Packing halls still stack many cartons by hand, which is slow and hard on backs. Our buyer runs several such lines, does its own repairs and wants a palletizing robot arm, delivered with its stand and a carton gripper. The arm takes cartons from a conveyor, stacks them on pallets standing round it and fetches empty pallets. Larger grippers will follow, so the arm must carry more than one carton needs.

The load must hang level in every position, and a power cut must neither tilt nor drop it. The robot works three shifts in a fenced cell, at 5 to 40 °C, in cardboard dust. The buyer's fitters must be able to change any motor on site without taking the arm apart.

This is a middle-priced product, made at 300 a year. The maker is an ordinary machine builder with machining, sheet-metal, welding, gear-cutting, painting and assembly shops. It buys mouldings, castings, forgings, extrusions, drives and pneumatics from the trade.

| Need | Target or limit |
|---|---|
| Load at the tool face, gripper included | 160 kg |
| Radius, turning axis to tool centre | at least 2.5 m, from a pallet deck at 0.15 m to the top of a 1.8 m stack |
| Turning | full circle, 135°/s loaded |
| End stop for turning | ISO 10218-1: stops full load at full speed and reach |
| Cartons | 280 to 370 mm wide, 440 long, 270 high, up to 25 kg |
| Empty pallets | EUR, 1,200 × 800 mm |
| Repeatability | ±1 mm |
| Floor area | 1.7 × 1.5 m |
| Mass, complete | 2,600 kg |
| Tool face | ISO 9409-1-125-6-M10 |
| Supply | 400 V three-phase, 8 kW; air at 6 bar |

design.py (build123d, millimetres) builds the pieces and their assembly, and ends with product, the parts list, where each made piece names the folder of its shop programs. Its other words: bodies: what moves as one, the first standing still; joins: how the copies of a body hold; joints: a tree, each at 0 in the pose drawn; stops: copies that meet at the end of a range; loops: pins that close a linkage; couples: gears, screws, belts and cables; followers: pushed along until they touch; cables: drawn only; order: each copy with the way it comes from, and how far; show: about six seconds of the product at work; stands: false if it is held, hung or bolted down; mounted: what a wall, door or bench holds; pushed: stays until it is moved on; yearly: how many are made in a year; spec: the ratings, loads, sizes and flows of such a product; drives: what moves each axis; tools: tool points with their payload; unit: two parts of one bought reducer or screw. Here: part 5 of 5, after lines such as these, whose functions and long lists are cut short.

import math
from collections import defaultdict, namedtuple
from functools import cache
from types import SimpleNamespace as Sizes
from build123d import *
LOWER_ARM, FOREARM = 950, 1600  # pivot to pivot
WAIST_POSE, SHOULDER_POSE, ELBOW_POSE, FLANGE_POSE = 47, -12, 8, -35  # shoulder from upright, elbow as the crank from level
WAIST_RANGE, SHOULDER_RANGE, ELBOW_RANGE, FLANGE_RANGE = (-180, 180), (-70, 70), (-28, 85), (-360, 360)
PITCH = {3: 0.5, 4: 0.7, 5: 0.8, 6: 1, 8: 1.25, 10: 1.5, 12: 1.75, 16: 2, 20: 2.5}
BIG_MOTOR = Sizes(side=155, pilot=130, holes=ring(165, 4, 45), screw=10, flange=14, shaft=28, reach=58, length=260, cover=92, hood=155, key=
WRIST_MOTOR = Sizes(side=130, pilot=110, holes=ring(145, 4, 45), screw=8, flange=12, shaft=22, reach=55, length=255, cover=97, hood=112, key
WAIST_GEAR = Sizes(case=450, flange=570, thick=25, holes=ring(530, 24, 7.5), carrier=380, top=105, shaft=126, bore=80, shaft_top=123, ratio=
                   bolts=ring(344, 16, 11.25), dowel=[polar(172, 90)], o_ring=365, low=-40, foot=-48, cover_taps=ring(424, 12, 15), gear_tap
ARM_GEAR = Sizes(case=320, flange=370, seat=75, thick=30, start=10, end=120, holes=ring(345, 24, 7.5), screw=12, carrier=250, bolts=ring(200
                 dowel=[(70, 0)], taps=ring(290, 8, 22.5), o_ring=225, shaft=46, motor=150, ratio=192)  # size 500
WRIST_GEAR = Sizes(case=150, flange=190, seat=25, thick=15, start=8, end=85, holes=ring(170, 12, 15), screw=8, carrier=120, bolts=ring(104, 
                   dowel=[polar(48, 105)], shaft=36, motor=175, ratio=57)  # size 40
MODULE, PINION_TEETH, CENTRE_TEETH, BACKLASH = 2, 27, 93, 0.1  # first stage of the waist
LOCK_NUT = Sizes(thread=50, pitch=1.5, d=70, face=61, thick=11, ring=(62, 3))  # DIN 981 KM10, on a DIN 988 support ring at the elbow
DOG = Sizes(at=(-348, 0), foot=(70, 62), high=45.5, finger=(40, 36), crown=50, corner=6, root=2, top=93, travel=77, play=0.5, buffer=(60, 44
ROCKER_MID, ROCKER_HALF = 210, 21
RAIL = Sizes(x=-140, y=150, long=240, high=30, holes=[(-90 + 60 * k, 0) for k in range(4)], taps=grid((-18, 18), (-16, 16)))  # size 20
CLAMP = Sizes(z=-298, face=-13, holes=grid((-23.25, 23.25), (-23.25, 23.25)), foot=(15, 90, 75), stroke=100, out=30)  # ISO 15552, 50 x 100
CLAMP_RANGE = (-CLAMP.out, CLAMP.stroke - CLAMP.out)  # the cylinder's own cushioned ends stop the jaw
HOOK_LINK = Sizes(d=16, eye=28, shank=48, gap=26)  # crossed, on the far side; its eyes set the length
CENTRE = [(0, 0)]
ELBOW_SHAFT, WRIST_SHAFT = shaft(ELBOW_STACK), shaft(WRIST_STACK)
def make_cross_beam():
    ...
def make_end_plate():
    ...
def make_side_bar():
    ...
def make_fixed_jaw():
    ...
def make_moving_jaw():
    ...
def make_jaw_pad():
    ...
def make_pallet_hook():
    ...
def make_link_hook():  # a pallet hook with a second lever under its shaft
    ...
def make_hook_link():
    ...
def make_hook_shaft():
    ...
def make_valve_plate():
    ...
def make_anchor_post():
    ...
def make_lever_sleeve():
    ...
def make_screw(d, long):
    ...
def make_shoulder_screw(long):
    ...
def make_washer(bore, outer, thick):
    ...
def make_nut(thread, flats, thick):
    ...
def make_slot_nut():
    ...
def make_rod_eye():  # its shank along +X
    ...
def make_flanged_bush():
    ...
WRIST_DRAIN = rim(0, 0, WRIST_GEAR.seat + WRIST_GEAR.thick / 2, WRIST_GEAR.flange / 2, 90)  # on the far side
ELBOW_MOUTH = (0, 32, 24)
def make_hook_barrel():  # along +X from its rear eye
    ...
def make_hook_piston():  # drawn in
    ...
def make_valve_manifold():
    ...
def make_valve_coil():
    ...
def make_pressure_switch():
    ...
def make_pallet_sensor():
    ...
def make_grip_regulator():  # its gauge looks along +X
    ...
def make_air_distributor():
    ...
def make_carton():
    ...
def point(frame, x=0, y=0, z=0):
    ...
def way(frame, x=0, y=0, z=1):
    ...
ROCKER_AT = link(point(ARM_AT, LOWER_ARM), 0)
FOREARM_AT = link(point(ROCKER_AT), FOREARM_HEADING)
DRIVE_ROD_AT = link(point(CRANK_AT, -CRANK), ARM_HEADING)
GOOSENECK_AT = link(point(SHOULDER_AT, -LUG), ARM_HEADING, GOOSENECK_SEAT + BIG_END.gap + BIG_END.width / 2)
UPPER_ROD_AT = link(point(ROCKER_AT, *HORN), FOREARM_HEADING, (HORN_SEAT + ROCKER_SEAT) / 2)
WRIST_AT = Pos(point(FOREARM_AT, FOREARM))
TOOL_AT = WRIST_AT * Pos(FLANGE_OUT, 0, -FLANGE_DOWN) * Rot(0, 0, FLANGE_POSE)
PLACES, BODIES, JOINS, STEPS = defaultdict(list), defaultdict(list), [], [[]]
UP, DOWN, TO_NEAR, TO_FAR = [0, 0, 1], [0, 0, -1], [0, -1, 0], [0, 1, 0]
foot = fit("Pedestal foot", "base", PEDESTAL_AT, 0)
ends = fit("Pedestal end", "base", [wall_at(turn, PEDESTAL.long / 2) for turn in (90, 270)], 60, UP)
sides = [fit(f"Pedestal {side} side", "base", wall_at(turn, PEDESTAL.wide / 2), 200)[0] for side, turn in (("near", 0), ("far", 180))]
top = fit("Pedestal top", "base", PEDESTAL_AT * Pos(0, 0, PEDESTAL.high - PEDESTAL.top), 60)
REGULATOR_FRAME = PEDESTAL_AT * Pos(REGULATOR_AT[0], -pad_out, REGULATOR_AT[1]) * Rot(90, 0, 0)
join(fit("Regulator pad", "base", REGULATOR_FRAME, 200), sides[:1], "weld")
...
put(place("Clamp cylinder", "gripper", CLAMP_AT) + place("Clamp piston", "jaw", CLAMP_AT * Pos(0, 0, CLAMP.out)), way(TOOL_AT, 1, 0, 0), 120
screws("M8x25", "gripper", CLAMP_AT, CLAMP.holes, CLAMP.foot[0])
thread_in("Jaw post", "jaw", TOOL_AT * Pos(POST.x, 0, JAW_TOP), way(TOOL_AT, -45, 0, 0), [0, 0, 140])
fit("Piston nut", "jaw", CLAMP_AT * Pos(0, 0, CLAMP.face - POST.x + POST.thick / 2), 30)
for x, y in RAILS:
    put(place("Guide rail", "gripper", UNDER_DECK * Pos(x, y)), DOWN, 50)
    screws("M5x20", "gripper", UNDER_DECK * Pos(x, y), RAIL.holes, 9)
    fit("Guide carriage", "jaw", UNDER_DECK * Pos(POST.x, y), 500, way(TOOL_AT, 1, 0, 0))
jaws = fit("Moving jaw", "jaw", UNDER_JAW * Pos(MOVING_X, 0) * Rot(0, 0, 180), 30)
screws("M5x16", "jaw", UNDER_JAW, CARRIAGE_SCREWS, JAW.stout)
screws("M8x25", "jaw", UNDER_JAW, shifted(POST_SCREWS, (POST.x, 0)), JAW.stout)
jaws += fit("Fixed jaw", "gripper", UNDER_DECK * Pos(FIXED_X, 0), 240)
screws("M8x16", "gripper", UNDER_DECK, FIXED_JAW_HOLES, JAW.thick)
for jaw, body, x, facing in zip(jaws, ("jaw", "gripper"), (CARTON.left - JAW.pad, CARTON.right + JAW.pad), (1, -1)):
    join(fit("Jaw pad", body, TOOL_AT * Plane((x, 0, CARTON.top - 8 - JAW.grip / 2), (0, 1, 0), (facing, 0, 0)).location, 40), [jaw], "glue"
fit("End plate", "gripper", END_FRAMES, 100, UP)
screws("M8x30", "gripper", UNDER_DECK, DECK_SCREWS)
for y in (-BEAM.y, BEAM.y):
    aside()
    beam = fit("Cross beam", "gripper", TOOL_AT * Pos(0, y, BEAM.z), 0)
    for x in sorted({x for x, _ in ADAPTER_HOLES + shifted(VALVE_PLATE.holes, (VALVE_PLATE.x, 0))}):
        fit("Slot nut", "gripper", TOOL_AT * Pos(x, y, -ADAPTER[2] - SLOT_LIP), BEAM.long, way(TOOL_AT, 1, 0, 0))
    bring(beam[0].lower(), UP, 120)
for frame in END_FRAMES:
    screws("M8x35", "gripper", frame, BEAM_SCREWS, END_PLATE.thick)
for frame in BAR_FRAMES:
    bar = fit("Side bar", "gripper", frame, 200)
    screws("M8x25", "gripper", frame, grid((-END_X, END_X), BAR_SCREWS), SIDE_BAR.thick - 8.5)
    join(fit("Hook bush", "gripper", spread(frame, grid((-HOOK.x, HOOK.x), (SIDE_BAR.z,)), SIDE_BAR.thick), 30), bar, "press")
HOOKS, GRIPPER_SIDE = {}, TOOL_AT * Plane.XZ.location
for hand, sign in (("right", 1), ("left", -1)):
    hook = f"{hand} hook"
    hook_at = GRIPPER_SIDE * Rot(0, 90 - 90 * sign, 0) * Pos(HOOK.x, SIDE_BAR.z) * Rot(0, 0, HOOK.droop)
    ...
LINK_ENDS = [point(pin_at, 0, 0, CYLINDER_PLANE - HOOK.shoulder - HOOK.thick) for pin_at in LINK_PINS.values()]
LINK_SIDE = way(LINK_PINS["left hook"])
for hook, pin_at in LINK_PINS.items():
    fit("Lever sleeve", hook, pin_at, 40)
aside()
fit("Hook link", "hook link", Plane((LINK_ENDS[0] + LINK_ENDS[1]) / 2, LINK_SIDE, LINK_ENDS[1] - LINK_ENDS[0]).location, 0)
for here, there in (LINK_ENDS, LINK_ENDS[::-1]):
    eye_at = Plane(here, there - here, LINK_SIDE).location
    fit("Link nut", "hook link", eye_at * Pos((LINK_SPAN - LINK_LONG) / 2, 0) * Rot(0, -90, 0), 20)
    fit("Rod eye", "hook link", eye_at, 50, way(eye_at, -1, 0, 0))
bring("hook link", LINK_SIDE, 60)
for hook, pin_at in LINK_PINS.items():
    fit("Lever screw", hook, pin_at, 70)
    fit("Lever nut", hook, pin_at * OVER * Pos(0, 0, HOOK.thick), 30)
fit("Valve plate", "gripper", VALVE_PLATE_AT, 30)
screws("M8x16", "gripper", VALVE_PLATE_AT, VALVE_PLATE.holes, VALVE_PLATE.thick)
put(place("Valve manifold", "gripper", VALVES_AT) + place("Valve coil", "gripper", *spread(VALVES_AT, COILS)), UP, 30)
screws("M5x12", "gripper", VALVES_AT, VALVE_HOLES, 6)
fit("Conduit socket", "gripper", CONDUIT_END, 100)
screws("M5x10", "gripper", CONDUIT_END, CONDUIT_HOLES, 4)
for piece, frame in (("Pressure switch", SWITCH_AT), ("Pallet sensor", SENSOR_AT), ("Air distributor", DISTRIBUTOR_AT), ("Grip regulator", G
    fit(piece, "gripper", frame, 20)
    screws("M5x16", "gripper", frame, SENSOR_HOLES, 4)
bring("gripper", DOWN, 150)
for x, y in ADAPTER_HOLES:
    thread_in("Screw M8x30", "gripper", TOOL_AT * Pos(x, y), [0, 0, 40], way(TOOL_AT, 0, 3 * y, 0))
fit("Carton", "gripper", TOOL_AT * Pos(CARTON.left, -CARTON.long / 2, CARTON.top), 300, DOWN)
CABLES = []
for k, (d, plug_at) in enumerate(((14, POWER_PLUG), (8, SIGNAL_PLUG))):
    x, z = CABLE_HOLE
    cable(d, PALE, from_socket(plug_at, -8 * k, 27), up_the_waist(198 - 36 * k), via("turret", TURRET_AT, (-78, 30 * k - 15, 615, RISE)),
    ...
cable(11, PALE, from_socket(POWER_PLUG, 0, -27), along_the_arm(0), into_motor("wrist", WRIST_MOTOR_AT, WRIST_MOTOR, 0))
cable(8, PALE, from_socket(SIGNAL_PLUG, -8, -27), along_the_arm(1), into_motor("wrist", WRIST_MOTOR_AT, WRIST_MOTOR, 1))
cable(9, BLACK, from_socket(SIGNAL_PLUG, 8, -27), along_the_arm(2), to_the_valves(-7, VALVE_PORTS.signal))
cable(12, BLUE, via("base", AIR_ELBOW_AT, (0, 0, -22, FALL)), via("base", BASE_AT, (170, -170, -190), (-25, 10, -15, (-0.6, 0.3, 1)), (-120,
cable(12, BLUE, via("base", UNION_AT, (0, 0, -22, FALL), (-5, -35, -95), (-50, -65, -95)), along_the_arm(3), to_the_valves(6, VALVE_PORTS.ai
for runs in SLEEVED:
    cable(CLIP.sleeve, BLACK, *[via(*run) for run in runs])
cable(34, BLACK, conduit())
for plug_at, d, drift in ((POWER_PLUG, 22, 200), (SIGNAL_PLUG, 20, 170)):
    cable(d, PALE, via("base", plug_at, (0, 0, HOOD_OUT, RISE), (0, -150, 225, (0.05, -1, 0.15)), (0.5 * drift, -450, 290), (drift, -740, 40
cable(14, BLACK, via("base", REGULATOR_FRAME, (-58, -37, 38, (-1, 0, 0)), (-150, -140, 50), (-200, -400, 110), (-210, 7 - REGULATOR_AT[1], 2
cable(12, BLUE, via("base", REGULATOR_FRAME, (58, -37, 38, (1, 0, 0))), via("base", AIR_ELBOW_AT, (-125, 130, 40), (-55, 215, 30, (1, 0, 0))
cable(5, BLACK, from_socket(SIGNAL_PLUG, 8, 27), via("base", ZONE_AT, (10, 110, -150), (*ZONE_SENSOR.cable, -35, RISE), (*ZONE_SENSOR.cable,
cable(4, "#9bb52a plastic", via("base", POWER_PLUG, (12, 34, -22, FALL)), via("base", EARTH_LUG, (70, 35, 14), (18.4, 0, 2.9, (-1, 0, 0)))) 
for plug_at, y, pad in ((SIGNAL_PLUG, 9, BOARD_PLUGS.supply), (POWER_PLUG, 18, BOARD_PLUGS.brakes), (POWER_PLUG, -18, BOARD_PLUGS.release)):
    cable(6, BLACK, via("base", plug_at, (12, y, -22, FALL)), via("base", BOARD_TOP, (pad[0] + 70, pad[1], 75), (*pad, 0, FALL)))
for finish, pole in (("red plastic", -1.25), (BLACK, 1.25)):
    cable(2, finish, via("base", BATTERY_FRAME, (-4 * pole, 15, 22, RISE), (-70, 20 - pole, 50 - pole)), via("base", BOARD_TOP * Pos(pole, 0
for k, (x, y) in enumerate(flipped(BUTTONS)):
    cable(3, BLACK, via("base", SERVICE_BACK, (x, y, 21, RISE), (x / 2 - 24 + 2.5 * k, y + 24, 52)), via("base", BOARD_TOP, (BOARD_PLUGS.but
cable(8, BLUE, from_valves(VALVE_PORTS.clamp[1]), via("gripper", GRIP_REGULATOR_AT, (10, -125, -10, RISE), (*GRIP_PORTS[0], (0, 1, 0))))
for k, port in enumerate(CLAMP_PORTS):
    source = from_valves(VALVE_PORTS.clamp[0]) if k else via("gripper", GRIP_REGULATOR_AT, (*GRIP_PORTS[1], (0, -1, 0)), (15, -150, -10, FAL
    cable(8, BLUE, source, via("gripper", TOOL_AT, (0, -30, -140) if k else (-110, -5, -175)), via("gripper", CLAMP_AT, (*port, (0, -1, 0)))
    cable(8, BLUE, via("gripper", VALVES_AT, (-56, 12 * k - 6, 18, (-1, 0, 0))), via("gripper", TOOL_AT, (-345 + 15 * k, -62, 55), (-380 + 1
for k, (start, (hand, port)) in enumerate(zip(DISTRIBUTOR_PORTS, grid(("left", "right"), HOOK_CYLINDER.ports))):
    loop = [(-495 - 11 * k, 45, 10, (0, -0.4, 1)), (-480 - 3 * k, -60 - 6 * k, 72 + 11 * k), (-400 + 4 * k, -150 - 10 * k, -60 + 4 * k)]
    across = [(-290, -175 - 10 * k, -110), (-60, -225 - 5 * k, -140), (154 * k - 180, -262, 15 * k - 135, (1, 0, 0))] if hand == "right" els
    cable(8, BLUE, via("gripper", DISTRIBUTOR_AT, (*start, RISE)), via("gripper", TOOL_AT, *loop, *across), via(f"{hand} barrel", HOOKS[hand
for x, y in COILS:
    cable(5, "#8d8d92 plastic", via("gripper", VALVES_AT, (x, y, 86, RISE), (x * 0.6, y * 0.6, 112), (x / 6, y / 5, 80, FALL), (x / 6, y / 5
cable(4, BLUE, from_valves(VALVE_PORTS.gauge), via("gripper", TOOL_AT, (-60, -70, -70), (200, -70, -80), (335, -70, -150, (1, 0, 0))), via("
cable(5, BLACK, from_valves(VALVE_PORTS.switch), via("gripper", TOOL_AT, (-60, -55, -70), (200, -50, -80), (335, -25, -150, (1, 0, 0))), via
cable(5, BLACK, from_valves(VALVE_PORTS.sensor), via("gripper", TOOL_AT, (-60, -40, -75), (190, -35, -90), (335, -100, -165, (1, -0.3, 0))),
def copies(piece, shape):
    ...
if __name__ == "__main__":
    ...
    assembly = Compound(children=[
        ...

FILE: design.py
        *copies("Moving jaw", make_moving_jaw()),  # Moving jaw
        *copies("Fixed jaw", make_fixed_jaw()),  # Fixed jaw
        *copies("Jaw pad", make_jaw_pad()),  # Jaw pad
        *copies("End plate", make_end_plate()),  # End plate
        *copies("Cross beam", make_cross_beam()),  # Cross beam
        *copies("Slot nut", make_slot_nut()),  # Slot nut
        *copies("Side bar", make_side_bar()),  # Side bar
        *copies("Hook bush", make_flanged_bush()),  # Hook bush
        *copies("Hook shaft", make_hook_shaft()),  # Hook shaft
        *copies("Pallet hook", make_pallet_hook()),  # Pallet hook
        *copies("Link hook", make_link_hook()),  # Link hook
        *copies("Hook link", make_hook_link()),  # Hook link
        *copies("Rod eye", make_rod_eye()),  # Rod eye
        *copies("Link nut", make_nut(10, 16, 5)),  # Link nut
        *copies("Hook washer", make_washer(8.4, 24, 2)),  # Hook washer
        *copies("Anchor post", make_anchor_post()),  # Anchor post
        *copies("Lever sleeve", make_lever_sleeve()),  # Lever sleeve
        *copies("Hook cylinder", make_hook_barrel()),  # Hook cylinder
        *copies("Hook piston", make_hook_piston()),  # Hook piston
        *copies("Anchor screw", make_shoulder_screw(15)),  # Anchor screw
        *copies("Lever screw", make_shoulder_screw(30)),  # Lever screw
        *copies("Lever nut", make_nut(8, 13, 4)),  # Lever nut
        *copies("Valve plate", make_valve_plate()),  # Valve plate
        *copies("Valve manifold", make_valve_manifold()),  # Valve manifold
        *copies("Valve coil", make_valve_coil()),  # Valve coil
        *copies("Pressure switch", make_pressure_switch()),  # Pressure switch
        *copies("Pallet sensor", make_pallet_sensor()),  # Pallet sensor
        *copies("Air distributor", make_air_distributor()),  # Air distributor
        *copies("Grip regulator", make_grip_regulator()),  # Grip regulator
        *copies("Carton", make_carton()),  # Carton
        *copies("Screw M3x6", make_screw(3, 6)),  # Screw M3x6
        *copies("Screw M3x8", make_screw(3, 8)),  # Screw M3x8
        *copies("Screw M4x6", make_screw(4, 6)),  # Screw M4x6
        *copies("Screw M4x8", make_screw(4, 8)),  # Screw M4x8
        *copies("Screw M4x12", make_screw(4, 12)),  # Screw M4x12
        *copies("Screw M5x10", make_screw(5, 10)),  # Screw M5x10
        *copies("Screw M5x12", make_screw(5, 12)),  # Screw M5x12
        *copies("Screw M5x16", make_screw(5, 16)),  # Screw M5x16
        *copies("Screw M5x20", make_screw(5, 20)),  # Screw M5x20
        *copies("Screw M5x40", make_screw(5, 40)),  # Screw M5x40
        *copies("Screw M6x10", make_screw(6, 10)),  # Screw M6x10
        *copies("Screw M6x12", make_screw(6, 12)),  # Screw M6x12
        *copies("Screw M6x16", make_screw(6, 16)),  # Screw M6x16
        *copies("Screw M6x20", make_screw(6, 20)),  # Screw M6x20
        *copies("Screw M8x16", make_screw(8, 16)),  # Screw M8x16
        *copies("Screw M8x20", make_screw(8, 20)),  # Screw M8x20
        *copies("Screw M8x22", make_screw(8, 22)),  # Screw M8x22
        *copies("Screw M8x25", make_screw(8, 25)),  # Screw M8x25
        *copies("Screw M8x30", make_screw(8, 30)),  # Screw M8x30
        *copies("Screw M8x35", make_screw(8, 35)),  # Screw M8x35
        *copies("Screw M10x25", make_screw(10, 25)),  # Screw M10x25
        *copies("Screw M10x30", make_screw(10, 30)),  # Screw M10x30
        *copies("Screw M10x40", make_screw(10, 40)),  # Screw M10x40
        *copies("Screw M10x60", make_screw(10, 60)),  # Screw M10x60
        *copies("Screw M12x55", make_screw(12, 55)),  # Screw M12x55
        *copies("Screw M12x65", make_screw(12, 65)),  # Screw M12x65
        *copies("Screw M16x90", make_screw(16, 90)),  # Screw M16x90
        *copies("Screw M16x130", make_screw(16, 130)),  # Screw M16x130
        *copies("Screw M16x160", make_screw(16, 160)),  # Screw M16x160
        *copies("Screw M20x120", make_screw(20, 120)),  # Screw M20x120
        *copies("Screw M20x220", make_screw(20, 220)),  # Screw M20x220
    ])

# ---------------------------------------------------------------- the product
WHITE, GREY, ALU, OILED = "#f2f1ec paint", "#9294a3 paint", "anodised aluminium", "blackened steel"

MADE = [("mild steel S235", GREY, ["Pedestal foot", "Pedestal end", "Pedestal near side", "Pedestal far side", "Pedestal top", "Regulator pad"]),
        ("cast iron", WHITE, ["Base", "Turret"]),
        ("ductile iron", WHITE, ["Lower arm", "Crank", "Forearm", "Rocker", "Drive rod", "Gooseneck rod"]),
        ("aluminium A356", WHITE, ["Wrist housing"]),
        ("mild steel S235", WHITE, ["Connector plate", "Service plate", "Motor plate", "Counterweight", "Upper rod tube", "Upper rod eye", "Conduit bracket"]),
        ("steel C45", WHITE, ["Seal cap", "Rocker cap", "Gooseneck cap", "Drive rod cap", "Upper rod cap"]),
        ("aluminium 6061-T6", WHITE, ["Wrist cover"]),
        ("alloy steel 42CrMo4", WHITE, ["Elbow shaft", "Wrist shaft"]),
        ("alloy steel 42CrMo4", "bright steel", ["Drive rod pin", "Gooseneck pin", "Upper rod pin", "Elbow sleeve", "Wrist sleeve"]),
        ("steel C45", "bright steel", ["Hub spacer", "Rocker spacer", "Large pin spacer", "Small pin spacer", "Pinion retainer", "Cable tube"]),
        ("steel C45", "zinc steel", ["Hook shaft", "Anchor post"]),
        ("steel C45", OILED, ["Tool flange"]),
        ("case-hardening steel 16MnCr5", "bright steel", ["Waist pinion", "Centre gear"]),
        ("aluminium 6061-T6", ALU, ["Adapter plate", "End plate", "Side bar", "Deck plate", "Cylinder foot", "Jaw post", "Valve plate", "Lever sleeve"]),
        ("aluminium 6063-T6", ALU, ["Cross beam"]),
        ("aluminium 5052-H32", ALU, ["Fixed jaw", "Moving jaw"]),
        ("structural steel S355", "zinc steel", ["Pallet hook"]),
        ("rubber NBR", "black rubber", ["Connector gasket", "Service gasket", "Jaw pad"]),
        ("FR4", "green plastic", ["Brake board"]),
        ("structural steel S355", WHITE, ["Stop housing"]),
        ("alloy steel 42CrMo4", "zinc steel", ["Stop dog"]),
        ("structural steel S355", "zinc steel", ["Link hook", "Hook link"]),
        ("mild steel S235", "zinc steel", ["Harness bracket", "Harness post"]),
        ("aluminium 6061-T6", ALU, ["Waist cover"])]


def tapped(d, points, z0, z1, pitch=None, male=False, face=Plane.XY):
    return [{"male": male, "d": d, "pitch": pitch or PITCH[d], "from": list(face.from_local_coords((x, y, z0))), "to": list(face.from_local_coords((x, y, z1)))} for x, y in points]


def bought(name, material, finish, grams, threads=None, **more):
    return {"bought": name, "material": material, "finish": finish, "grams": grams, **({"threads": threads} if threads else {}), **more}


def motor_pieces(name, motor, sold_as, kilograms, cover):
    shares = {"case": ("aluminium", WHITE, 0.27), "stator": ("copper", "copper", 0.32), "rotor": ("steel", "ground steel", 0.22), "brake": ("steel", OILED, 0.13), "encoder": ("aluminium", "blue plastic", 0.01),
              "cover": ("aluminium", cover, 0.03), "bearing outer ring": ("steel", "ground steel", 0.005), "bearing inner ring": ("steel", "ground steel", 0.005)}
    return {f"{name} {part}": bought(sold_as, material, finish, round(1000 * kilograms * share), tapped(8, CENTRE, -motor.reach, 24 - motor.reach) if part == "rotor" else None)
            for part, (material, finish, share) in shares.items()}


def reducer_pieces(name, sold_as, kilograms, **threads):
    shares = {"case": ("steel", WHITE, 0.4), "carrier": ("steel", "ground steel", 0.57), "input": ("steel", OILED, 0.027), "seal": ("rubber NBR", "black rubber", 0.003)}
    return {f"{name} {part}": bought(sold_as, material, finish, round(1000 * kilograms * share), threads.get(part)) for part, (material, finish, share) in shares.items()}


def hinge(name, on, moves, frame, axis=None, span=None, pose=0, **more):
    return {"name": name, "type": "hinge", "on": on, "moves": moves, "at": list(point(frame)), "axis": axis or way(frame), **({"range": [end - pose for end in span]} if span else {}), **more}


def pose(waist=WAIST_POSE, shoulder=SHOULDER_POSE, elbow=ELBOW_POSE, flange=FLANGE_POSE):
    return {"waist": waist - WAIST_POSE, "shoulder": shoulder - SHOULDER_POSE, "elbow": elbow - ELBOW_POSE, "flange": flange - FLANGE_POSE}


POWER_CONNECTOR = "heavy-duty connector size 16 B, modular insert 9 x 40 A + 6 x 16 A + PE, 500 V, male bulkhead socket and female hooded plug with locking levers, coded right"
SIGNAL_CONNECTOR = "heavy-duty connector size 16 B, multipole insert 40 x 10 A + PE, 250 V, female bulkhead socket and male hooded plug with locking levers, coded left"
HARNESS_CLAMP = "hinged conduit clip 32, M6, with split rubber strain-relief insert for lines of 8, 9, 11 and 12"
REGULATOR = "air filter regulator G1/2 with gauge, 10 bar"
ARM_BUFFER = "polyurethane stop buffer 110 x 50 x 80, 92 Shore A, bonded to a steel plate, 1.9 kJ"
WAIST_BUFFER = "crash buffer of pre-crushed aluminium honeycomb, 480 kg/m3, 60 x 44 x 120, bonded to a steel plate with M6, 80 kN over 84 mm, 6.7 kJ"
GUIDE = "profile rail and carriage 20, standard, 240 long, 17.8 kN"
CLAMP_RAM = "pneumatic cylinder ISO 15552, bore 50, stroke 100, with end cushions and push-in fittings, 1178 N at 6 bar"
HOOK_RAM = "round air cylinder 32 x 100 with rod eye, magnetic piston, 483 N at 6 bar"
VALVES = "pneumatic valve terminal, two 5/2 solenoid valves with two coils each, non-return inlet, exhaust throttles and silencers, 24 V DC 2 W"
ARM_KG, GRIPPER_KG, PEDESTAL_KG = 1750, 60, 520

product = {
    "name": "Four-axis palletizing robot, 160 kg, with pedestal and carton gripper",
    "yearly": 300,
    "pieces": {
        **{name: {"folder": name.lower().replace(" ", "_"), "material": material, "finish": finish} for material, finish, names in MADE for name in names},
        "Forearm": {"folder": "forearm", "material": "ductile iron", "finish": WHITE, "inside": "cast iron"},  # the cored inside stays bare
        **{name: {"folder": name.lower().replace(" ", "_"), "material": "alloy steel 42CrMo4", "finish": WHITE, "threads": tapped(LOCK_NUT.thread, CENTRE, *shape.outside[-1][1:], LOCK_NUT.pitch, True)}
           for name, shape in (("Elbow shaft", ELBOW_SHAFT), ("Wrist shaft", WRIST_SHAFT))},
        **{name: {"bought": name.replace("Screw", "ISO4762"), "finish": OILED if name.startswith(("Screw M12", "Screw M16")) else "zinc steel"} for name in PLACES if name.startswith("Screw")},
        **motor_pieces("Main motor", BIG_MOTOR, "AC servo motor 400 V 8 kW, 27 N m at 2800 rpm, 4500 rpm at most, flange 155, with 24 V brake and absolute encoder", 21, WHITE),
        **motor_pieces("Wrist motor", WRIST_MOTOR, "AC servo motor 400 V 2.5 kW, 8 N m at 3000 rpm, 4500 rpm at most, flange 130, with 24 V brake and absolute encoder", 13, "#3f7d35 plastic"),
        **reducer_pieces("Waist reducer", "hollow cycloidal reducer size 500 with main bearings and lip seal, 37.34:1, 4900 N m", 154,
                         case=tapped(8, WAIST_GEAR.cover_taps, WAIST_GEAR.foot, WAIST_GEAR.foot + 16), input=tapped(8, WAIST_GEAR.gear_taps, WAIST_GEAR.shaft_top, WAIST_GEAR.shaft_top - 18)),
        **reducer_pieces("Arm reducer", "cycloidal reducer size 500 with main bearings, lip seal and input gear, 192:1, 4900 N m", 68, case=tapped(10, ARM_GEAR.taps, ARM_GEAR.end, ARM_GEAR.end - 20)),
        **reducer_pieces("Wrist reducer", "cycloidal reducer size 40 with main bearings, lip seal and input gear, 57:1, 412 N m", 11, carrier=tapped(10, WRIST_GEAR.bolts, 0, 20),
                         case=tapped(10, CENTRE, 0, -10, 1, face=WRIST_DRAIN)),
        "Main motor key": bought("parallel key DIN6885 A 8 x 7 x 40, steel C45", "steel C45", "bright steel", 17),
        "Wrist motor key": bought("parallel key DIN6885 A 6 x 6 x 32, steel C45", "steel C45", "bright steel", 9),
        "Main motor O-ring": {"bought": "ORING 134x3"}, "Wrist motor O-ring": {"bought": "ORING 114x3"}, "Carrier O-ring": {"bought": "ORING 225x3"},
        "Motor plate O-ring": {"bought": "ORING 260x3"}, "Waist O-ring": {"bought": "ORING 365x3"}, "Waist cover O-ring": {"bought": "ORING 390x3"},
        "Wrist O-ring": {"bought": "ORING 152x3"}, "Cover O-ring": {"bought": "ORING 44x3"},
        "Dowel 16x40": {"bought": "ISO2338 16x40"}, "Dowel 10x20": {"bought": "ISO2338 10x20"}, "Lever nut": {"bought": "ISO4035 M8"},
        "Washer M10": {"bought": "ISO7089 M10"}, "Link nut": {"bought": "ISO4035 M10"}, "Washer M20": {"bought": "ISO7089 M20"}, "Nut M5": {"bought": "ISO4032 M5"}, "Piston nut": {"bought": "ISO4035 M16x1.5"},
        "Hook washer": bought("large or penny washer ISO7093 M8, 24 x 2, zinc steel", "steel", "zinc steel", 6),
        "Grease nipple": bought("grease fitting with cone head, M10x1", "steel", "zinc steel", 6, tapped(10, CENTRE, -5.5, 0, 1, True)),
        "Taper bearing cup": bought("taper roller bearing 30211, 55 x 100 x 22.75", "bearing steel 100Cr6", "ground steel", 231),
        "Taper bearing cone": bought("taper roller bearing 30211, 55 x 100 x 22.75", "bearing steel 100Cr6", "ground steel", 469),
        "Pivot seal": bought("rotary shaft seal 70 x 90 x 10, type A, nbr", "rubber", "black rubber", 55),
        "Tube seal": bought("rotary shaft seal 75 x 95 x 10, type A, nbr", "rubber", "black rubber", 60),
        "Spring washer M16": bought("serrated washer for class 12.9 cap screws M16, 16.9 x 25 x 2 pressed flat, hardened to 45 HRC", "steel", OILED, 4),
        "Screw plug": bought("screw plug DIN 908 M10x1, with captive seal", "steel", "zinc steel", 7, tapped(10, CENTRE, -8, 0, 1, True)),
        "Diamond pin": bought("diamond locating pin 16 m6 x 40, hardened and ground", "steel", "ground steel", 52),
        "Diamond pin 10x20": bought("diamond locating pin 10 x 20, shank m6, head 9.95, hardened and ground", "steel", "ground steel", 10),
        "Support ring": bought("support ring 50 x 62 x 3, hardened steel, DIN 988", "steel", "bright steel", 24),
        "Rod eye": bought("male rod eye M10 with PTFE-lined bore 10, 14 wide", "steel", "zinc steel", 70, tapped(10, CENTRE, 18, HOOK_LINK.shank, male=True, face=Plane.YZ)),
        "Bearing shim": bought("shim ring 90 x 100 x 1, steel", "steel", "bright steel", 12),
        "Lock nut": bought("self-locking bearing lock nut KM10, M50x1.5", "steel", OILED, 150, tapped(LOCK_NUT.thread, CENTRE, 0, LOCK_NUT.thick, LOCK_NUT.pitch)),
        **{f"Large rod bearing {side} ring": bought("sealed double-row taper roller bearing 40 x 80 x 45", "bearing steel 100Cr6", "ground steel", 480) for side in ("outer", "inner")},
        **{f"Small rod bearing {side} ring": bought("sealed double-row taper roller bearing 25 x 52 x 37", "bearing steel 100Cr6", "ground steel", 180) for side in ("outer", "inner")},
        "Harness socket": bought(POWER_CONNECTOR, "aluminium", "#7d8494 paint", 350), "Harness plug": bought(POWER_CONNECTOR, "aluminium", "#7d8494 paint", 450),
        "Signal socket": bought(SIGNAL_CONNECTOR, "aluminium", "#7d8494 paint", 300), "Signal plug": bought(SIGNAL_CONNECTOR, "aluminium", "#7d8494 paint", 400),
        "Air elbow": bought("push-in bulkhead elbow M20x1.5, 12 mm tube, 10 bar", "brass", "nickel", 110, tapped(20, CENTRE, 0, -22, 1.5, True)),
        "Zone sensor": bought("inductive proximity sensor 40 x 40 x 118, 24 V, range 40 mm, switching point set by teach-in", "PBT-GF30", "black plastic", 220),
        "Stop buffer": bought(ARM_BUFFER, "TPU", "#8d8d92 plastic", 440), "Buffer plate": bought(ARM_BUFFER, "steel", "zinc steel", 420),
        "Waist buffer": bought(WAIST_BUFFER, "aluminium", "aluminium", 150), "Waist buffer plate": bought(WAIST_BUFFER, "steel", "zinc steel", 120, tapped(6, CENTRE, 0, DOG.plate)),
        "Pull dowel": bought("hardened dowel pin with internal thread M6, ISO 8735, 12 m6 x 80", "steel", "ground steel", 68),
        "Earth lug": bought("bare crimp ring terminal M6, 4-6 mm2", "copper", "tin", 2),
        "Waist grommet": bought("split rubber grommet for a 68 bore, ten cables", "rubber", "black rubber", 80),
        "Cheek grommet": bought("split rubber grommet for a 32 hole, two cables", "rubber", "#d9d9d5 plastic", 18),
        "Window grommet": bought("oval rubber grommet 122 x 56", "rubber", "black rubber", 18),
        "Anchor grommet": bought("split rubber strain-relief grommet for a 68 hole, ten cables", "rubber", "black rubber", 80),
        "Tube grommet": bought("open rubber grommet for a 68 bore", "rubber", "black rubber", 22),
        "Harness clip": bought(HARNESS_CLAMP, "PA6-GF30", "black plastic", 18), "Harness insert": bought(HARNESS_CLAMP, "rubber", "black rubber", 9),
        "Brake release button": bought("push button M12x1 with guard collar, momentary, two poles, 24 V 2 A", "brass", "black plastic", 9, tapped(12, CENTRE, 0, -16, 1, True)),
        "Standoff": bought("brass board pillar M3 x 12, tapped through", "brass", "brass", 2, tapped(3, CENTRE, 0, 6) + tapped(3, CENTRE, 12, 6)),
        "Encoder battery": bought("encoder backup battery pack 3.6 V, primary cells, with fuse and keyed plug", "ABS", "black plastic", 50),
        "Filter regulator": bought(REGULATOR, "aluminium", "aluminium", 800), "Regulator knob": bought(REGULATOR, "PA6", "#1769b5 plastic", 60),
        "Conduit socket": bought("swivel flange socket for corrugated conduit 34", "PA6", "black plastic", 30),
        "Guide rail": bought(GUIDE, "bearing steel", "ground steel", 530), "Guide carriage": bought(GUIDE, "bearing steel", OILED, 300, tapped(5, RAIL.taps, RAIL.high, RAIL.high - 7)),
        "Clamp cylinder": bought(CLAMP_RAM, "aluminium", ALU, 1135, tapped(8, CLAMP.holes, 0, -16)), "Clamp piston": bought(CLAMP_RAM, "steel", "chrome", 615, tapped(16, CENTRE, 37, 69, 1.5, True)),
        "Hook cylinder": bought(HOOK_RAM, "aluminium", ALU, 380), "Hook piston": bought(HOOK_RAM, "steel", "chrome", 240),
        "Hook bush": bought("flanged plain bush 20 x 23 x 16.5, flange 30, plastic", "PA6", "dark grey plastic", 3),
        "Anchor screw": bought("shoulder screw 10 x 15, M8, ISO 7379, 12.9", "steel", OILED, 24, tapped(8, CENTRE, -2.8, -13, male=True)),
        "Lever screw": bought("shoulder screw 10 x 30, M8, ISO 7379, 12.9", "steel", OILED, 33, tapped(8, CENTRE, -2.8, -13, male=True)),
        "Slot nut": bought("T-slot nut for profile, slot 8, M8, steel", "steel", "zinc steel", 10, tapped(8, CENTRE, 1.5, -6)),
        "Valve manifold": bought(VALVES, "aluminium", "aluminium", 800), "Valve coil": bought(VALVES, "PA6", "black plastic", 85),
        "Pressure switch": bought("pressure switch 10 bar, 24 V, with M12 plug", "stainless steel", "stainless steel", 120),
        "Pallet sensor": bought("photoelectric distance sensor 24 V, with M12 plug", "ABS", "black plastic", 90),
        "Air distributor": bought("air distributor block with four push-in fittings, 8 mm tube", "aluminium", "black anodised aluminium", 140),
        "Grip regulator": bought("air pressure regulator with gauge, return valve, bracket and push-in fittings for 8 mm tube, 10 bar", "aluminium", "aluminium", 320),
        "Carton": bought("carton 440 x 320 x 270", "card", "#f4eef2 paint", 600, prop=True),
    },
    "bodies": dict(BODIES),
    # Dowels, keys, lip seals, bushes and grommets are drawn at their nominal sizes; their oversize is that of their standards
    # Screws and nuts are set with thread locker, which also seals those of the reducers; those of M12 and M16 are of class 12.9.
    "joins": JOINS,
    # The ranges are those of each axis alone; a buffer lies just past each end of the main three. The controller also holds the elbow within 65 degrees of the shoulder,
    # where the buffers in the lower arm's back begin, and keeps forearm and gripper off turret, base and pedestal.
    # The flange's range is the robot's. This gripper's conduit follows it from -250 to -30 degrees, and the controller's limits for this tool are set there, for jogging too.
    "joints": [
        hinge("waist", "base", "turret", WAIST_AT, UP, WAIST_RANGE, WAIST_POSE),
        hinge("shoulder", "turret", "lower arm", NEAR_GEAR, TO_FAR, SHOULDER_RANGE, SHOULDER_POSE, after={"elbow": -ELBOW_POSE}),
        hinge("elbow", "turret", "crank", FAR_GEAR, TO_FAR, ELBOW_RANGE, ELBOW_POSE, after={"shoulder": 48}),
        hinge("forearm pivot", "lower arm", "forearm", FOREARM_AT, TO_FAR),
        hinge("drive rod pivot", "crank", "drive rod", DRIVE_ROD_AT, TO_FAR),
        hinge("rocker pivot", "lower arm", "rocker", ROCKER_AT * Pos(0, 0, ROCKER_MID), TO_FAR),
        hinge("gooseneck pivot", "turret", "gooseneck", GOOSENECK_AT, TO_FAR),
        hinge("wrist pivot", "forearm", "wrist", WRIST_AT, TO_FAR),
        hinge("upper rod pivot", "rocker", "upper rod", UPPER_ROD_AT, TO_FAR),
        hinge("flange", "wrist", "gripper", WRIST_GEAR_AT, UP, FLANGE_RANGE, FLANGE_POSE),
        hinge("waist input", "turret", "waist input", WAIST_AT),
        hinge("waist rotor", "turret", "waist rotor", WAIST_MOTOR_AT),
        hinge("shoulder rotor", "turret", "shoulder rotor", NEAR_GEAR * Pos(0, 0, ARM_GEAR.motor), TO_FAR),
        hinge("elbow rotor", "turret", "elbow rotor", FAR_GEAR * Pos(0, 0, ARM_GEAR.motor), TO_FAR),
        hinge("flange rotor", "wrist", "flange rotor", WRIST_MOTOR_AT),
        {"name": "clamp", "type": "slide", "on": "gripper", "moves": "jaw", "at": list(point(CLAMP_AT)), "axis": way(CLAMP_AT), "range": list(CLAMP_RANGE)},
        {"name": "stop dog", "type": "slide", "on": "base", "moves": "stop dog", "at": list(point(DOG_AT, 0, 0, DOG.high / 2)), "axis": way(DOG_AT, 1, 0, 0), "range": [-DOG.travel, DOG.travel]},
        *[joint for hand, hook in HOOKS.items() for joint in (
            hinge(f"{hand} hook pivot", "gripper", f"{hand} hook", hook.at),
            hinge(f"{hand} barrel pivot", "gripper", f"{hand} barrel", hook.barrel),
            {"name": f"{hand} hook", "type": "slide", "on": f"{hand} barrel", "moves": f"{hand} piston", "at": list(point(hook.barrel, 190)), "axis": way(hook.barrel, -1, 0, 0), "range": [0, round(hook.out, 1)]})],
        hinge("hook link pivot", "right hook", "hook link", Pos(LINK_ENDS[0]), LINK_SIDE),
    ],
    "stops": [{"joint": "stop dog", "at": end * DOG.travel, "between": ["Stop dog-1", f"Waist buffer-{k + 1}"]} for k, end in enumerate((-1, 1))],
    "followers": [{"joint": "stop dog", "between": ["Stop dog-1", "Turret-1"], "pushed": True}],
    "loops": [
        {"between": ["drive rod", "forearm"], "at": list(point(DRIVE_ROD_AT, LOWER_ARM)), "axis": TO_FAR},
        {"between": ["gooseneck", "rocker"], "at": list(point(GOOSENECK_AT, LOWER_ARM)), "axis": TO_FAR},
        {"between": ["upper rod", "wrist"], "at": list(point(UPPER_ROD_AT, FOREARM)), "axis": TO_FAR},
        *[{"between": [f"{hand} piston", f"{hand} hook"], "at": list(hook.pin), "axis": way(hook.barrel)} for hand, hook in HOOKS.items()],
        {"between": ["hook link", "left hook"], "at": list(LINK_ENDS[1]), "axis": LINK_SIDE},
    ],
    "couples": [
        {"follows": "waist input", "drive": "waist", "ratio": -WAIST_GEAR.ratio, "between": ["Waist reducer input-1", "Waist reducer carrier-1"], "unit": True},
        {"follows": "waist rotor", "drive": "waist input", "ratio": -CENTRE_TEETH / PINION_TEETH, "between": ["Waist pinion-1", "Centre gear-1"]},
        {"follows": "elbow rotor", "drive": "elbow", "ratio": ARM_GEAR.ratio, "between": ["Arm reducer input-1", "Arm reducer carrier-1"], "unit": True},
        {"follows": "shoulder rotor", "drive": "shoulder", "ratio": ARM_GEAR.ratio, "between": ["Arm reducer input-2", "Arm reducer carrier-2"], "unit": True},
        {"follows": "flange rotor", "drive": "flange", "ratio": WRIST_GEAR.ratio, "between": ["Wrist reducer input-1", "Wrist reducer carrier-1"], "unit": True},
    ],
    "drives": [  # motor torque x ratio x 0.85
        {"joint": "waist", "by": ["Main motor stator-1", "Main motor rotor-1"], "rated": 2900, "peak": 6500, "speed": 135, "brake": True},  # the motor gives 8000; the controller caps it to spare the lower arm's root
        {"joint": "shoulder", "by": ["Main motor stator-3", "Main motor rotor-3"], "rated": 4400, "peak": 11000, "speed": 120, "brake": True},
        {"joint": "elbow", "by": ["Main motor stator-2", "Main motor rotor-2"], "rated": 4400, "peak": 11000, "speed": 130, "brake": True},
        {"joint": "flange", "by": ["Wrist motor stator-1", "Wrist motor rotor-1"], "rated": 385, "peak": 1000, "speed": 400, "brake": True},
        {"joint": "clamp", "by": ["Clamp cylinder-1", "Clamp piston-1"], "rated": 990, "peak": 1178, "speed": 300},
        *[{"joint": f"{hand} hook", "by": hook.ram, "rated": 415, "peak": 483, "speed": 200} for hand, hook in HOOKS.items()],
    ],
    "tools": [{"on": "Tool flange-1", "at": list(point(TOOL_AT)), "payload_kg": 160}],

    # Supply rails, all from the controller's cabinet through the two plugs at the base:
    #   400 V three-phase from four servo stages: 17 A rated and 45 A peak to each main motor (4 mm2), 6 A and 16 A to the wrist motor (1.5 mm2); power plug, then each motor's power cable
    #   24 V 2.4 A for the four brakes, its plus and its return each switched by one stop channel: power plug, brake board (fuse, diodes, 33 V clamps), a pair in each power cable
    #   24 V 0.6 A for releasing one brake by hand: signal plug, its own plug and fuse on the brake board, a two-pole button
    #   5 V 0.4 A for the four encoders and their serial lines: signal plug, each motor's screened encoder cable; 3.6 V backup from the battery through the board
    #   24 V 0.5 A for the gripper: signal plug, tool cable (seven valve lines, four sensor lines), conduit, valve terminal, and from it pressure switch and pallet sensor
    #   24 V 20 mA for the zone sensor under the turret's lug: signal plug, its own lead
    #   protective earth: power plug, its own wire to the lug in the base, and a core in each motor's power cable
    # Mains fuses, stop buttons and gate switches are the cabinet's: two channels take the torque off and let the brakes close. The cell's fence guards links and rods.
    "cables": CABLES,
    "order": STEPS[0],
    "show": [
        {"move": pose(shoulder=-5, elbow=0), "seconds": 0.6},
        {"move": pose(waist=-45, shoulder=20, elbow=5, flange=-125), "seconds": 1.4},
        {"move": pose(waist=-45, shoulder=48, elbow=40, flange=-125), "seconds": 1},
        {"move": {"clamp": 60, "right hook": 97}, "seconds": 0.6},
        {"move": {"clamp": 0, "right hook": 0}, "seconds": 0.6},
        {"move": pose(waist=-45, shoulder=15, elbow=5, flange=-125), "seconds": 0.9},
        {"move": pose(), "seconds": 1.4},
    ],
    "stands": False,
    "mounted": ["Pedestal foot-1"],
    "spec": {"grams": 1000 * (ARM_KG + GRIPPER_KG + PEDESTAL_KG), "volts": 400, "watts": 8000, "mates": [["Tool flange-1", "PCD 125"]],
             "loads": [{"on": "Tool flange-1", "newtons": 1570, "way": DOWN}],
             "flows": [{"of": "air", "bar": 6, "in": list(point(REGULATOR_FRAME, -55, -37, 38)), "out": list(point(REGULATOR_FRAME, 55, -37, 38)), "bore": 9},
                       {"of": "air", "bar": 6, "in": list(point(AIR_ELBOW_AT * Pos(0, -3), *ELBOW_MOUTH)), "out": list(point(AIR_ELBOW_AT, 0, 0, -19)), "bore": 9}]},
}
